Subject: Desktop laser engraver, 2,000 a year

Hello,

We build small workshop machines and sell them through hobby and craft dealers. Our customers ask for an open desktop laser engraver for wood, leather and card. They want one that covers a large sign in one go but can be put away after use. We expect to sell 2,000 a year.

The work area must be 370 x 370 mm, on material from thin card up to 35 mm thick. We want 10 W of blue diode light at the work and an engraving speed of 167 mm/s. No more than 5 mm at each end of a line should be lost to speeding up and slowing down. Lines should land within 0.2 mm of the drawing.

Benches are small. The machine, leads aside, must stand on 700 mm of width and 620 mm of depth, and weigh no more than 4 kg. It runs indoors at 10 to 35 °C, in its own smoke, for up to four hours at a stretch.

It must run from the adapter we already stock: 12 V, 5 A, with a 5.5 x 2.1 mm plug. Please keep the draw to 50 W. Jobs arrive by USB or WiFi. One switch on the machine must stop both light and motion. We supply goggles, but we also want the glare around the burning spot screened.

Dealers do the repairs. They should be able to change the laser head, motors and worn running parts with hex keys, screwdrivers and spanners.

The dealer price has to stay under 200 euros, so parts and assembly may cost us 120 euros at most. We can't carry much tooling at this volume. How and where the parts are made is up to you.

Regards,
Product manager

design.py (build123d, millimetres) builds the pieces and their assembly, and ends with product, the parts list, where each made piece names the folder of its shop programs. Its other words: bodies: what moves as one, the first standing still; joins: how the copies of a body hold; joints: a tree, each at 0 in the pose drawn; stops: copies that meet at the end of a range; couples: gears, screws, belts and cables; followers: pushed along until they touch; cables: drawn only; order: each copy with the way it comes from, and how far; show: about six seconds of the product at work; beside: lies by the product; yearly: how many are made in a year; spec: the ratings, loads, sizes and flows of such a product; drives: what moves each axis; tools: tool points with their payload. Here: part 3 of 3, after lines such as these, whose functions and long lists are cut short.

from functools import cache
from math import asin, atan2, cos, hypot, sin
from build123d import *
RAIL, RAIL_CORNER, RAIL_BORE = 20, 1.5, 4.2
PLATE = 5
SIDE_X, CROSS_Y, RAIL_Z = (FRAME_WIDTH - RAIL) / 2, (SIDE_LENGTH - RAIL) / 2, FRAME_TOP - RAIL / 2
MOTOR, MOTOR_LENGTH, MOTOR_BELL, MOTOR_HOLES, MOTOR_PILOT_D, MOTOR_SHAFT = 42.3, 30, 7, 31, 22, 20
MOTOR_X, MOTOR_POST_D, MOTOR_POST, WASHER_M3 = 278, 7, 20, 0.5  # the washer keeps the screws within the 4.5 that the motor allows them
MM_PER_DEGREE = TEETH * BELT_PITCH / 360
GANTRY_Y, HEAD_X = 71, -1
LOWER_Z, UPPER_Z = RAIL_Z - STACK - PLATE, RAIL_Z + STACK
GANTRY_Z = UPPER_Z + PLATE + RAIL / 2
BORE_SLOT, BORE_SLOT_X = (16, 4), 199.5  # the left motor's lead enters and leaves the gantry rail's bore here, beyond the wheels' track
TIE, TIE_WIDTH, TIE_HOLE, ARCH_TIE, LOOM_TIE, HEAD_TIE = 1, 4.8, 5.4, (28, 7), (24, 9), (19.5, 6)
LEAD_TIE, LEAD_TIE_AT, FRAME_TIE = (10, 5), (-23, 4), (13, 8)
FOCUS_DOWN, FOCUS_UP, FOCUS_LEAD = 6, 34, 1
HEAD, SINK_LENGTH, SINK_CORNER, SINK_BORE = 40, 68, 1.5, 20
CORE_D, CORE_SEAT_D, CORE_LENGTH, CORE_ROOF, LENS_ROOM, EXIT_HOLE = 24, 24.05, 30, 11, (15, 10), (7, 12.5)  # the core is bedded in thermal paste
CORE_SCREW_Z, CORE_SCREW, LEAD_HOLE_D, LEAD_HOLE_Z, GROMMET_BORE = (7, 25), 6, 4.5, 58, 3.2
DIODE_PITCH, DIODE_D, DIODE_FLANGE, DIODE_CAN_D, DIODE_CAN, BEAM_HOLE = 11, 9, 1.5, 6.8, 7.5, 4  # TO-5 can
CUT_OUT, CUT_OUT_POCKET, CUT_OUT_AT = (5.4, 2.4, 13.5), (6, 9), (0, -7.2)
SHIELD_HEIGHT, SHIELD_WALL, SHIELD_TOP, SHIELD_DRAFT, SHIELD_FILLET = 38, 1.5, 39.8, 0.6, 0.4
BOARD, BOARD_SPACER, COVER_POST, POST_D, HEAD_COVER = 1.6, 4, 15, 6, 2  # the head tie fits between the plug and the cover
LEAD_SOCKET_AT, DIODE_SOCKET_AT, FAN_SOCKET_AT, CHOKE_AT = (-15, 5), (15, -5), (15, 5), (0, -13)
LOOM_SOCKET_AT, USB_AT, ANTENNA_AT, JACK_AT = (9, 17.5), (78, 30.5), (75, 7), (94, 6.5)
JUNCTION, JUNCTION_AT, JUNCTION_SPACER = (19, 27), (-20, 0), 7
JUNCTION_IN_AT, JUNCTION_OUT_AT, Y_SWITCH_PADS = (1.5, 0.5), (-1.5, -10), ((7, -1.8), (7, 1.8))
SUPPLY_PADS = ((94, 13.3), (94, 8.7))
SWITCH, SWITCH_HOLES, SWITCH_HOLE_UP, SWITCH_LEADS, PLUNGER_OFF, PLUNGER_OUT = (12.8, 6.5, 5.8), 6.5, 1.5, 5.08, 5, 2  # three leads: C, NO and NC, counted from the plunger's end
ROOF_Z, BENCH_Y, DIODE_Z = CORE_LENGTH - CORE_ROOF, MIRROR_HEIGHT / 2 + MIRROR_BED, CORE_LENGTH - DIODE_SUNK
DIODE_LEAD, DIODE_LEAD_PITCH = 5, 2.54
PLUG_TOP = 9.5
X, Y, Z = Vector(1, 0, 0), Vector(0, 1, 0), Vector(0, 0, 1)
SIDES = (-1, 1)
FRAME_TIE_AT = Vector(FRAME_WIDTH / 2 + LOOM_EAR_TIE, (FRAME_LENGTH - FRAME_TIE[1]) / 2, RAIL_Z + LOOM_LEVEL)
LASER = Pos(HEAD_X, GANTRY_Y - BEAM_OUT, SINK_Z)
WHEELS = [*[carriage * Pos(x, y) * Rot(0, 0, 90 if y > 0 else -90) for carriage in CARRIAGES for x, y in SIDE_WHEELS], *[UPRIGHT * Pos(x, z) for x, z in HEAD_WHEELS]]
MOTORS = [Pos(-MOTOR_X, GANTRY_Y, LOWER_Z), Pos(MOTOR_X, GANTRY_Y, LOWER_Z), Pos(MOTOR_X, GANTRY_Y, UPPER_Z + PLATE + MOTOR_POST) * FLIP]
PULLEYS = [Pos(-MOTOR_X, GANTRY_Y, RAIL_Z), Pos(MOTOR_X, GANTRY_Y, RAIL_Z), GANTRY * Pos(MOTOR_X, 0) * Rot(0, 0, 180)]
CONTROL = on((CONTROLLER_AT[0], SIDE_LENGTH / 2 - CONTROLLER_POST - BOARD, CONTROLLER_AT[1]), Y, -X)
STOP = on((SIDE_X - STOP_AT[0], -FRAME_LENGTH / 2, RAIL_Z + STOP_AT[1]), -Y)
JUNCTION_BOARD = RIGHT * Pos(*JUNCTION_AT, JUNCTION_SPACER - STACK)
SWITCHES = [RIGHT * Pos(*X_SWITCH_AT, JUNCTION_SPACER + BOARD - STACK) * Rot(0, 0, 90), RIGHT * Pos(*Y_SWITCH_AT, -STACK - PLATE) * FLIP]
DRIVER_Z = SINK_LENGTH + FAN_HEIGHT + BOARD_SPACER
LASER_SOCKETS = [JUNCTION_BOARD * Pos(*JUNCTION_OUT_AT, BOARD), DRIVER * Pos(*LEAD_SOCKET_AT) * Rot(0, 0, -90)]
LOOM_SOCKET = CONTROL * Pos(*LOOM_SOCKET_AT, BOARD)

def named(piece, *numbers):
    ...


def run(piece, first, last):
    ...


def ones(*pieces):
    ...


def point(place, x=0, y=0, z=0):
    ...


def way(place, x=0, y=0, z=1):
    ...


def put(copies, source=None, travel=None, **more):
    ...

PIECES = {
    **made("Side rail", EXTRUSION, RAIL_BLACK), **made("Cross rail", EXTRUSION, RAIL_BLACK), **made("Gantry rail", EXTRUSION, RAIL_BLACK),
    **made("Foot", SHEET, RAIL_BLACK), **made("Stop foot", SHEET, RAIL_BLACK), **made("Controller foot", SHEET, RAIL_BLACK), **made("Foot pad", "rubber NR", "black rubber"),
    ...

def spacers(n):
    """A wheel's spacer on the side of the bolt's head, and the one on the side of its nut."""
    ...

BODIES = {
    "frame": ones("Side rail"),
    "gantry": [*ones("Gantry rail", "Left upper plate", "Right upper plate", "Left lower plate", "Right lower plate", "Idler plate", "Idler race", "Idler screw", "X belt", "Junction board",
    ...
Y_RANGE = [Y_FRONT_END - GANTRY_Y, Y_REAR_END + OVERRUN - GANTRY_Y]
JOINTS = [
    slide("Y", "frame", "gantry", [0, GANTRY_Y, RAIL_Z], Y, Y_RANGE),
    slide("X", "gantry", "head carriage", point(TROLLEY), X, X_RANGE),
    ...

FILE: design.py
COUPLES = [
    {"follows": "focus knob", "drive": "focus", "ratio": -360 / FOCUS_LEAD, "between": ["Focus screw-1", "Slider-1"]},
    {"follows": "X rotor", "drive": "X", "ratio": -1 / MM_PER_DEGREE, "between": ["Pulley-3", "Belt clip-1"], "belt": "X belt-1"},
    {"follows": "idler", "drive": "X rotor", "between": ["Idler-1", "Pulley-3"], "belt": "X belt-1"},
    {"follows": "left Y rotor", "drive": "Y", "ratio": 1 / MM_PER_DEGREE, "between": ["Pulley-1", "Y belt-1"], "belt": "Y belt bight-1"},
    {"follows": "right Y rotor", "drive": "Y", "ratio": -1 / MM_PER_DEGREE, "between": ["Pulley-2", "Y belt-2"], "belt": "Y belt bight-2"},
    # The wheels only run along; the eccentric spacers press them into the grooves
    *[{"follows": f"wheel {n}", "drive": "Y" if n <= 8 else "X", "between": [f"V-wheel-{n}", "Side rail-1" if n <= 4 else "Side rail-2" if n <= 8 else "Gantry rail-1"], "friction": True} for n in range(1, 12)],
]

JOINS = [
    *[[f"Foot pad-{n}", foot, "glue"] for n, foot in enumerate(["Foot-1", "Stop foot-1", "Foot-2", "Controller foot-1"], 1)],
    *[[f"Bearing outer ring-{k}", f"V-wheel-{(k + 1) // 2}", "press"] for k in range(1, 23)],
    *[[diode, "Diode core-1", "press"] for diode in run("Laser diode", 1, 2)],
    # The plugs hold by their contacts and the ribs of their housings, drawn as a light press fit
    *[[f"Motor plug-{n}", f"Stepper motor-{n}", "press"] for n in (1, 2, 3)],
    *[[f"{name} plug-{n}", f"{name} socket-{n}", "press"] for name, n in (("Loom", 1), ("Junction", 1), ("Laser", 1), ("Laser", 2), ("Diode", 1), ("Fan", 1))],
    ["Loom socket-1", "Controller board-1", "solder"], ["Stop switch-1", "Stop foot-1", "snap"], ["Groove cover-1", "Side rail-2", "snap"],
    *[[part, "Junction board-1", "solder"] for part in ones("Junction socket", "Laser socket", "Home switch")],
    *[[part, "Driver board-1", "solder"] for part in (*ones("Diode socket", "Fan socket", "Choke"), "Laser socket-2")],
    ["Arch tie-1", "Motor post-2", "tie"], ["Loom tie-1", "Right upper plate-1", "tie"], ["Head tie-1", "Cover post-4", "tie"],
    ["Frame tie-1", "Controller foot-1", "tie"], ["Lead tie-1", "Left lower plate-1", "tie"], ["Lead tie-2", "Right lower plate-1", "tie"],
    *[[part, "Diode core-1", "glue"] for part in (*ones("Knife-edge mirror", "Thermal cut-out"), *run("Steering mirror", 1, 2))],
    ["Grommet-1", "Heat sink-1", "press"], ["Focus lens-1", "Lens barrel-1", "glue"], ["Warning label-1", "Heat sink-1", "glue"],
]


def wheel_group(n):
    up, down = way(WHEELS[n - 1]), way(WHEELS[n - 1], z=-1)
    return {"group": f"wheel {n}", "steps": [put(f"V-wheel-{n}"), put([f"Bearing outer ring-{2 * n}", f"Bearing inner ring-{2 * n}"], down, 10), put(f"Wheel shim-{n}", up, 10),
                                             put([f"Bearing outer ring-{2 * n - 1}", f"Bearing inner ring-{2 * n - 1}"], up, 10)]}


# A motor comes with its four tie screws in place; they have a step of their own here
def motor_group(n):
    up, down = way(MOTORS[n - 1]), way(MOTORS[n - 1], z=-1)
    return {"group": f"motor {n}", "steps": [put([f"Stepper motor-{n}", f"Motor rotor-{n}"]), put(run("Motor tie screw", 4 * n - 3, 4 * n), down, 25), put(f"Pulley-{n}", up, 20),
                                             put(f"Pulley set screw with thread lock-{2 * n - 1}", way(PULLEYS[n - 1], 1, 0, 0), 8), put(f"Pulley set screw with thread lock-{2 * n}", way(PULLEYS[n - 1], 0, 1, 0), 8),
                                             put(f"Motor plug-{n}", Y, 8)]}


def stack_wheels(numbers, source):
    """Spacers and wheels onto their bolts."""
    return [put([spacers(n)[0] for n in numbers], source, 45), *[put(f"@wheel {n}", source, 40) for n in numbers], put([spacers(n)[1] for n in numbers], source, 30)]


SIDE_NUMBERS = list(range(1, 9))
ORDER = [
    *[wheel_group(n) for n in range(1, 12)], *[motor_group(n) for n in (1, 2, 3)],
    {"group": "rear head plate", "steps": [put("Rear head plate-1"), put("Belt clip-1", -Y, 10), put(run("Plate screw with thread lock", 9, 10), Y, 12)]},
    {"group": "head carriage", "steps": [
        put("Front head plate-1"), put(run("Head wheel screw", 1, 3), -Y, 50), *stack_wheels((9, 10, 11), Y), put("@rear head plate", Y, 30), put("Axle washer-13", Y, 15), put(run("Axle lock nut", 9, 11), Y, 15),
        put("Focus bracket-1", -Y, 10), put(run("Flush screw", 1, 4), -Y, 20), put("Slider-1", -Y, 20), put(run("Guide rod", 1, 2), Z, 90), put(run("Plate screw with thread lock", 15, 16), -Z, 12),
        *[put([f"Spring plunger-{n}", f"Plunger ball-{n}"], -Y, 12) for n in (1, 2)], put("Knob washer-1", Z, 5), put("Focus screw-1", Z, 60), put("Circlip-1", -Y, 25)]},
    {"group": "junction board", "steps": [put("Junction board-1"), put("Junction socket-1", -Z, 5), put("Laser socket-1", Z, 5), put(["Home switch-1", "Switch plunger-1"], Z, 5),
                                          put(run("Junction standoff", 1, 2), -Z, 10), put(run("Junction screw", 1, 2), Z, 8)]},
    {"group": "left lower plate", "steps": [put("Left lower plate-1"), put("@motor 1", -Z, 30), put(run("Plate screw with thread lock", 1, 4), Z, 12)]},
    {"group": "right lower plate", "steps": [
        put("Right lower plate-1"), put("@motor 2", -Z, 30), put(run("Plate screw with thread lock", 5, 8), Z, 12), put("@junction board", Z, 10),
        put(run("Standoff screw", 1, 2), -Z, 12), put("Junction plug-1", -Z, 15), put("Laser plug-1", Z, 10), put(["Home switch-2", "Switch plunger-2"], -Z, 5), put(run("Switch screw", 1, 2), -Z, 12)]},
    {"group": "idler", "steps": [put("Idler plate-1"), put("Idler washer-1", Z, 5), put("Idler screw-1", Z, 30), put("Wheel spacer-13", -Z, 25), put(["Idler-1", "Idler race-1"], -Z, 20), put("Idler nut with thread lock-1", -Z, 10)]},
    {"group": "gantry", "steps": [
        put("Gantry rail-1"), put("@head carriage", X, 320), put(ones("Left upper plate", "Right upper plate"), -Z, 10), put(run("Gantry screw", 1, 4), Z, 30),
        put("Slot nut-13", -X, 55), put("Slot nut-12", -X, 30), put("@idler", -X, 60), put(run("Slot screw", 6, 7), Z, 15), put(run("Axle washer", 1, 8), Z, 5), put(run("Wheel axle", 1, 8), Z, 50),
        put(run("Motor post", 1, 4), Z, 25), put("@motor 3", Z, 30), put(run("Post washer", 1, 4), -Z, 5), put(run("Motor post screw with thread lock", 1, 4), -Z, 35),
        put("X belt-1", in_place="threaded"),  # its ends are laid into the clip before the head carriage is rolled on
        *stack_wheels(SIDE_NUMBERS, -Z), put("@left lower plate", -Z, 30), put("@right lower plate", -Z, 30), put(run("Axle washer", 9, 12), -Z, 12), put(run("Axle lock nut", 1, 8), -Z, 15)]},
    {"group": "core", "steps": [put("Diode core-1"), put(run("Laser diode", 1, 2), Z, 12), put("Thermal cut-out-1", Z, 12), put("Knife-edge mirror-1", -Y, 16), put(run("Steering mirror", 1, 2), -Y, 16)]},
    {"group": "lens", "steps": [put("Lens barrel-1"), put("Focus lens-1", Z, 5)]},
    {"group": "driver board", "steps": [put("Driver board-1"), put([*ones("Choke", "Diode socket", "Fan socket"), "Laser socket-2"], Z, 5), put(ones("Diode plug", "Fan plug"), Z, 10)]},
    {"group": "laser head", "steps": [
        put("Heat sink-1"), put("Grommet-1", X, 12), put("@core", -Z, 40), put(run("Core set screw", 1, 2), Y, 12), put("@lens", -Z, 10), put("Laser mount-1", Y, 5), put(run("Flush screw", 5, 8), Y, 12),
        put("Shield-1", -Z, 15), put(run("Shield screw", 1, 4), -Z, 45), put(ones("Fan", "Fan impeller"), Z, 5), put(run("Board spacer", 1, 4), Z, 5), put("@driver board", Z, 5),
        put(run("Cover post", 1, 4), Z, 15), put("Head cover-1", Z, 5), put(run("Stack screw", 1, 4), Z, 55), put("Warning label-1", -Y, 5)]},
    {"group": "front rail", "steps": [put("Cross rail-1"), put(named("Slot nut", 1), -X, 25), put(named("Slot nut", 2), X, 25), put("Corner connector-1", -X, 30), put("Corner connector-2", X, 30)]},
    {"group": "rear rail", "steps": [put("Cross rail-2"), put("Slot nut-3", -X, 25), put("Slot nut-5", X, 105), put("Slot nut-4", X, 25), put("Corner connector-3", -X, 30), put("Corner connector-4", X, 30)]},
    {"group": "stop foot", "steps": [put("Stop foot-1"), put("Stop switch-1", -Y, 20)]},
    {"group": "controller board", "steps": [put("Controller board-1"), put("Loom socket-1", Y, 5)]},
    {"group": "controller", "steps": [
        put("Controller foot-1"), put("Power jack-1", Y, 20), put(run("Controller post", 1, 5), -Y, 20), put("@controller board", -Y, 10), put("Board screw-1", -Y, 25),
        put(run("Cover spacer", 1, 4), -Y, 5), put("Controller cover-1", -Y, 5), put(run("Controller screw", 1, 4), -Y, 30), put("Loom plug-1", X, 12)]},
    put(run("Side rail", 1, 2)), put("Groove cover-1", -Z, 8),  # the stop switch's leads are laid in the groove first
    put("@rear rail", Y, 50), put("@gantry", -Y, 400), put("@front rail", -Y, 50),
    put(named("Connector set screw", 1, 3), Y, 10), put(named("Connector set screw", 5, 7), -Y, 10), put(named("Connector set screw", 2, 6), X, 10), put(named("Connector set screw", 4, 8), -X, 10),
    put(named("Slot nut", 6, 7), -Y, 20), put(named("Slot nut", 8, 9), Y, 20), put(named("Slot nut", 10, 11), -Y, 70), put(run("End stop", 1, 2), Z, 8), put(run("Slot screw", 8, 9), Z, 15),
    put("Foot-1", -Y, 10), put("@stop foot", -Y, 10), put("Foot-2", Y, 10), put("@controller", Y, 35),
    put([*run("Rail end screw", 1, 2), *run("Slot screw", 1, 2)], -Y, 20), put([*run("Rail end screw", 3, 4), *run("Slot screw", 3, 5)], Y, 20), put(run("Foot pad", 1, 4), -Z, 5),
    *[put([f"Y belt-{n}", f"Y belt bight-{n}"], in_place="threaded") for n in (1, 2)], put(named("Belt set screw", 1, 3), -X, 10), put(named("Belt set screw", 2, 4), X, 10),
    put("@laser head", -Y, 20), put(run("Plate screw with thread lock", 11, 12), -X, 12), put(run("Plate screw with thread lock", 13, 14), X, 12), put("Laser plug-2", Z, 20),
    put([*ones("Arch tie", "Loom tie", "Head tie", "Frame tie"), *run("Lead tie", 1, 2)], in_place="tied"), put("Work sheet-1", -Y, 450),
]


def lead(d, finish, *stations):
    return {"d": d, "finish": finish, "through": [[body, [round(v, 2) for v in at], [round(v, 3) for v in Vector(heading).normalized()]] for body, at, heading in stations]}


def on_gantry(*stations):
    """Stations (x, y, z, heading), with y from the gantry rail's axis."""
    return [("gantry", (x, GANTRY_Y + y, z), heading) for x, y, z, heading in stations]


def on_head(*stations):
    """Stations (x, y, z, heading) from the beam and the heat sink's underside."""
    return [("laser head", point(LASER, x, y, z), heading) for x, y, z, heading in stations]


def on_controller(*stations):
    return [("frame", point(CONTROL, u, v, BOARD + h), way(CONTROL, *heading)) for u, v, h, heading in stations]


def to_stop(s):
    """Stations of one of the stop switch's leads, from under the right side rail's rear end, through its lower groove, to the switch."""
    x, level = SIDE_X + 1.2 * s, RAIL_Z - RAIL / 2 + 4.5
    return [("frame", (x, 258, 34), Z), ("frame", (x, 244, level), -Y), ("frame", (x, -224, level), -Y), ("frame", (x, -240, 36), (0, -0.5, -1)), ("frame", point(STOP, 3.5 * s, 0, -17.1), -Y)]


def loom(k, *branch):
    """One of the flat loom's four sleeved leads, counted from below: from the controller's plug to the tie on its foot, in a free loop to the tie on the right carriage, then its own way."""
    up = (k - 1.5) * LOOM_LEAD
    return lead(LOOM_LEAD, BLACK, ("frame", point(LOOM_SOCKET, -12.5, up, 2.5), X), ("frame", FRAME_TIE_AT + Vector(-TIE_WIDTH / 2, -PLATE / 2, up), X),
                ("frame", (330, 266, 10 + up), (1, 0.05, -0.1)), ("frame", (424, 252, 9 + up), (0.9, -0.45, 0)),
                *on_gantry((461, 92, 13 + up, (-0.3, -1, 0.15)), (357, -1, 40 + up, (-1, -0.35, 0.3)), (305, -11, RAIL_Z + up, (-1, 0.3, 0)), (292, 10, RAIL_Z + up, (-0.1, 1, 0)), *branch))


def bore_end(s):
    """Stations of the left motor's lead at one end of the gantry: from under the lower plate, through the tie on its edge, and up into the rail's bore."""
    edge, level = SIDE_X + LEAD_TIE_AT[0] - LEAD_TIE[0] + LOOM_LEAD / 2, LOWER_Z + PLATE / 2
    stations = [(216, 18, 22, (-1, 0, 0.35)), (edge, 13.5, 31, (-0.1, -0.7, 0.7)), (edge, LEAD_TIE_AT[1], level, (0, -1, 0)), (edge - 0.5, -5.5, 46, (0, 0, 1)), (205, -0.5, 62, (-0.2, 0.15, 1)),
                (202.5, 0, 70.5, (-0.45, 0, 1)), (BORE_SLOT_X - BORE_SLOT[0] / 2, 0, GANTRY_Z, (-1, 0, 0))]
    return [(s * x, y, z, (a, s * b, s * c)) for x, y, z, (a, b, c) in stations][::s]


def arch(k):
    """Stations of one core in the flat lead that arches from the right carriage to the head."""
    side = (k - 1) * ARCH_CORE
    return [*on_gantry((247 + side / 2, -16 - side / 1.2, 92, Z), (238 + side / 2, -21 - side / 1.2, 149, (-0.35, -0.2, 1))),
            *on_head((141, 2 - side, 204, (-1, -0.25, 0.7)), (36, -12 - side, 260, (-1, -0.1, 0.3)), (-31, -14 - side, 257, (-1, 0.1, -0.85)), (-47 + side / 2, -6 - side / 1.2, 213, (0, 0.2, -1)),
                     (-30 + side / 4, 5 - side, 130, (0.45, 0.05, -1)), (LEAD_SOCKET_AT[0], LEAD_SOCKET_AT[1] - side, PLUG_Z + 1.5, -Z))]


BLACK, RED, YELLOW, GREEN = "#2a2a2e rubber", "red rubber", "yellow rubber", "green rubber"
LOOM_LEAD, ARCH_CORE, WIRE, SUPPLY_WIRE = 3, 3.4, 1.4, 2  # the long supply leads are AWG 18
PLUG_Z = DRIVER_Z + BOARD + PLUG_TOP
PLUG_Y, LOW_PLUG_Z, HIGH_PLUG_Z = MOTOR / 2 + 8, LOWER_Z - MOTOR_LENGTH + 4, UPPER_Z + PLATE + MOTOR_POST + MOTOR_LENGTH - 4

# Supply: an outside adapter gives 12 V, 5 A at the jack. The stop switch lies in the plus lead and cuts motors, beam and fan; a MOSFET blocks a reversed supply.
# 12 V rail: three A4988 drivers (1 A a phase, about 0.4 A each from the rail), and behind a 3.5 A fuse of their own, on AWG 22 cores, the laser driver (2.5 A) and the fan (0.17 A).
# 3.3 V rail: AP63203 on the controller, 0.5 A, for the ESP32-S3, the card and the drivers' logic.
# X motor: driver A1, top lead of the loom. Right Y motor: A2, second lead. Left Y motor: A3, third lead, drawn through the gantry rail's bore before its plug is crimped on.
# Lowest lead, to the junction board: 12 V, ground, beam PWM, X home, Y home. The X switch stands on that board, the Y switch hangs on a red and a green wire; both are wired on C and NC, and open at home.
# Arch: 12 V, ground and PWM to the head's board, whose buck converter and current sink drive the two diodes in series at 2.9 A, and which feeds the fan.
# The head takes PWM as a logic level, so the beam is off below 0.9 V or with its lead unplugged. A cut-out in the diodes' core lies in series with them.
# The motors run open loop; there are no brakes or encoders.
# Between its ties the arch is 560 long and the loom's loop 500; the ends of the travel ask for 510 and 475. Both stretch with the axes as drawn
CABLES = [
    loom(3, (289, 30, 57, (-0.2, 1, 0.5)), (282, 45, 90, Z), (MOTOR_X, 41, HIGH_PLUG_Z - 4, (0, -0.7, 0.7)), (MOTOR_X, PLUG_Y, HIGH_PLUG_Z, -Y)),
    loom(2, (292, 32, 49, (0, 1, -0.4)), (287, 45, 24, (-0.3, 0, -1)), (MOTOR_X, PLUG_Y, LOW_PLUG_Z, -Y)),
    loom(1, (289, 30, 46, (-0.2, 1, -0.4)), (274, 45, 28, (-0.8, 0, -0.6)), (251, 27, 22.5, (-0.6, -0.8, 0.05)), (232, 18, 21, (-1, -0.1, 0)), *bore_end(1), *bore_end(-1),
         (-246, 28, 19, (-0.7, 0.6, -0.3)), (-264, 45, LOW_PLUG_Z + 2, (-1, 0.1, -0.2)), (-MOTOR_X, PLUG_Y, LOW_PLUG_Z, -Y)),
    loom(0, (287, 27, 43, (-0.3, 1, -0.3)), (273, 41, 25, (-0.7, 0, -0.7)), (251, 23, 18, (-0.6, -0.8, 0)), (234, 4, 19, (-1, -0.4, 0.2)),
         (SIDE_X + JUNCTION_AT[0] + JUNCTION_IN_AT[0], JUNCTION_IN_AT[1], LOWER_Z + PLATE + JUNCTION_SPACER - PLUG_TOP, Z)),
    *[lead(WIRE, colour, ("gantry", point(LASER_SOCKETS[0], (k - 1) * 2.5, 0, PLUG_TOP), Z), *on_gantry((220 + 2.5 * k, -12.5 - 0.7 * k, 65.5, (0.7, -0.2, 1)), (236, -12.5 - 2 * k, 75, (0.8, 0, 0.6))), *arch(k)[:-1],
           *on_head((LEAD_SOCKET_AT[0], LEAD_SOCKET_AT[1] - (k - 1) * 2.5, PLUG_Z, -Z))) for k, colour in enumerate((BLACK, RED, YELLOW))],
    *[lead(ARCH_CORE, BLACK, *arch(k)) for k in range(3)],  # the flat sleeve over those three wires, drawn as three round ones
    *[lead(1, colour, ("gantry", point(SWITCHES[1], s * SWITCH_LEADS, 0, SWITCH[2] / 2), -Y), *on_gantry((229 - 2 * s, 10, 24, (-0.4, -1, 0))), ("gantry", point(JUNCTION_BOARD, *pad, -12), Z),
           ("gantry", point(JUNCTION_BOARD, *pad), Z)) for s, colour, pad in zip(SIDES, (RED, GREEN), Y_SWITCH_PADS)],
    *[lead(1.2, colour, *on_head((DIODE_SOCKET_AT[0], DIODE_SOCKET_AT[1] + s * 1.25, PLUG_Z, Z), (19.5, DIODE_SOCKET_AT[1] + s * 1.25, PLUG_Z + 3.8, X), (25, -3 + s, PLUG_Z - 3, -Z),
                                 (26, s * 0.8, LEAD_HOLE_Z + 6, -Z), (21, s * 0.8, LEAD_HOLE_Z, -X), (10, s * 0.8, LEAD_HOLE_Z, -X), (3, s * 2, LEAD_HOLE_Z - 8, (-0.3, 0, -1)),
                                 (s * (DIODE_PITCH + DIODE_LEAD_PITCH) / 2, 0, DIODE_Z + DIODE_LEAD, -Z))) for s, colour in zip(SIDES, (RED, BLACK))],
    *[lead(1.2, YELLOW, *on_head((s * (DIODE_PITCH - DIODE_LEAD_PITCH) / 2, 0, DIODE_Z + DIODE_LEAD, Z), (s * 2.8, CUT_OUT_AT[1] / 2, DIODE_Z + DIODE_LEAD + 4, (-0.4 * s, -1, 0)),
                                 (s * CUT_OUT[0] / 4, CUT_OUT_AT[1], CORE_LENGTH - CUT_OUT_POCKET[1] + CUT_OUT[2], -Z))) for s in SIDES],
    *[lead(1, colour, *on_head((FAN_SOCKET_AT[0], FAN_SOCKET_AT[1] + s, PLUG_Z, Z), (19, FAN_SOCKET_AT[1] + s, PLUG_Z + 3.5, X), (24, 6 + s, PLUG_Z - 3, -Z), (24, 6 + s, SINK_LENGTH + 6, -Z),
                               (HEAD / 2, 6 + s, SINK_LENGTH + 2, -X))) for s, colour in zip(SIDES, (RED, BLACK))],
    # Jack to stop switch, and from both to the board, with slack to lift the board off its posts
    lead(SUPPLY_WIRE, RED, *on_controller((JACK_AT[0] + 1.5, JACK_AT[1], 7, -Z), (101, 10, 3.5, (1, 0.8, 0)), (101, 18, 6, (-0.7, 0.7, 0.3)), (90, 21, 8, -X), (8, 21, 8, -X)), *to_stop(-1)),
    lead(SUPPLY_WIRE, RED, *on_controller((*SUPPLY_PADS[0], 0, Z), (88, 13.3, 6, -X), (78, 17, 8, -X), (10, 17, 8, -X)), *to_stop(1)),
    lead(WIRE, BLACK, *on_controller((JACK_AT[0] - 1.5, JACK_AT[1] - 1.5, 7, (-1, 0, -0.6)), (84, 1, 6, -X), (79, 5.5, 6, Y), (84, 10, 6, X), (88, 9.5, 6, (1, -0.2, 0)), (*SUPPLY_PADS[1], 0, -Z))),
]

product = {
    "name": "Desktop laser engraver gantry",
    "yearly": 2000,
    "pieces": PIECES,
    "bodies": BODIES,
    "joins": JOINS,
    "joints": JOINTS,
    "stops": [*[{"joint": "focus", "at": end, "between": ["Slider-1", "Focus bracket-1"]} for end in (-FOCUS_DOWN, FOCUS_UP)],
              *[{"joint": "Y", "at": Y_RANGE[0], "between": [f"{side} upper plate-1", f"End stop-{n}"]} for n, side in enumerate(("Left", "Right"), 1)]],
    "couples": COUPLES,
    # A spring inside each switch pushes its plunger out
    "followers": [{"joint": "X home", "between": ["Switch plunger-1", "Rear head plate-1"], "toward": -1}, {"joint": "Y home", "between": ["Switch plunger-2", "Controller cover-1"], "toward": -1}],
    # Y has a motor on each side, and its forces are those of the two together; only the left one is named
    "drives": [{"joint": "Y", "by": ["Stepper motor-1", "Motor rotor-1"], "rated": 50, "peak": 78, "speed": 167},
               {"joint": "X", "by": ["Stepper motor-3", "Motor rotor-3"], "rated": 25, "peak": 39, "speed": 167}],
    "tools": [{"on": "Shield-1", "at": point(LASER, z=-SHIELD_HEIGHT), "payload_kg": 0}],  # it carries nothing but its head; the beam works 7 below this point
    "cables": CABLES,
    "order": ORDER,
    "beside": ["Work sheet-1"],
    "show": [{"move": {"focus": 22}, "seconds": 0.6}, {"move": {"focus": 0}, "seconds": 0.6}, {"move": {"X": -130, "Y": 130, "fan": 1440}, "seconds": 1}, {"light": True, "seconds": 0.1},
             {"move": {"X": 170, "fan": 2880}, "seconds": 1, "steady": True}, {"move": {"Y": -150, "fan": 4320}, "seconds": 1, "steady": True},
             {"move": {"X": -130, "fan": 5760}, "seconds": 1, "steady": True}, {"move": {"X": 0, "Y": 0, "fan": 7200}, "seconds": 1}],
    "spec": {"grams": 3500, "volts": 12, "watts": 50},
}
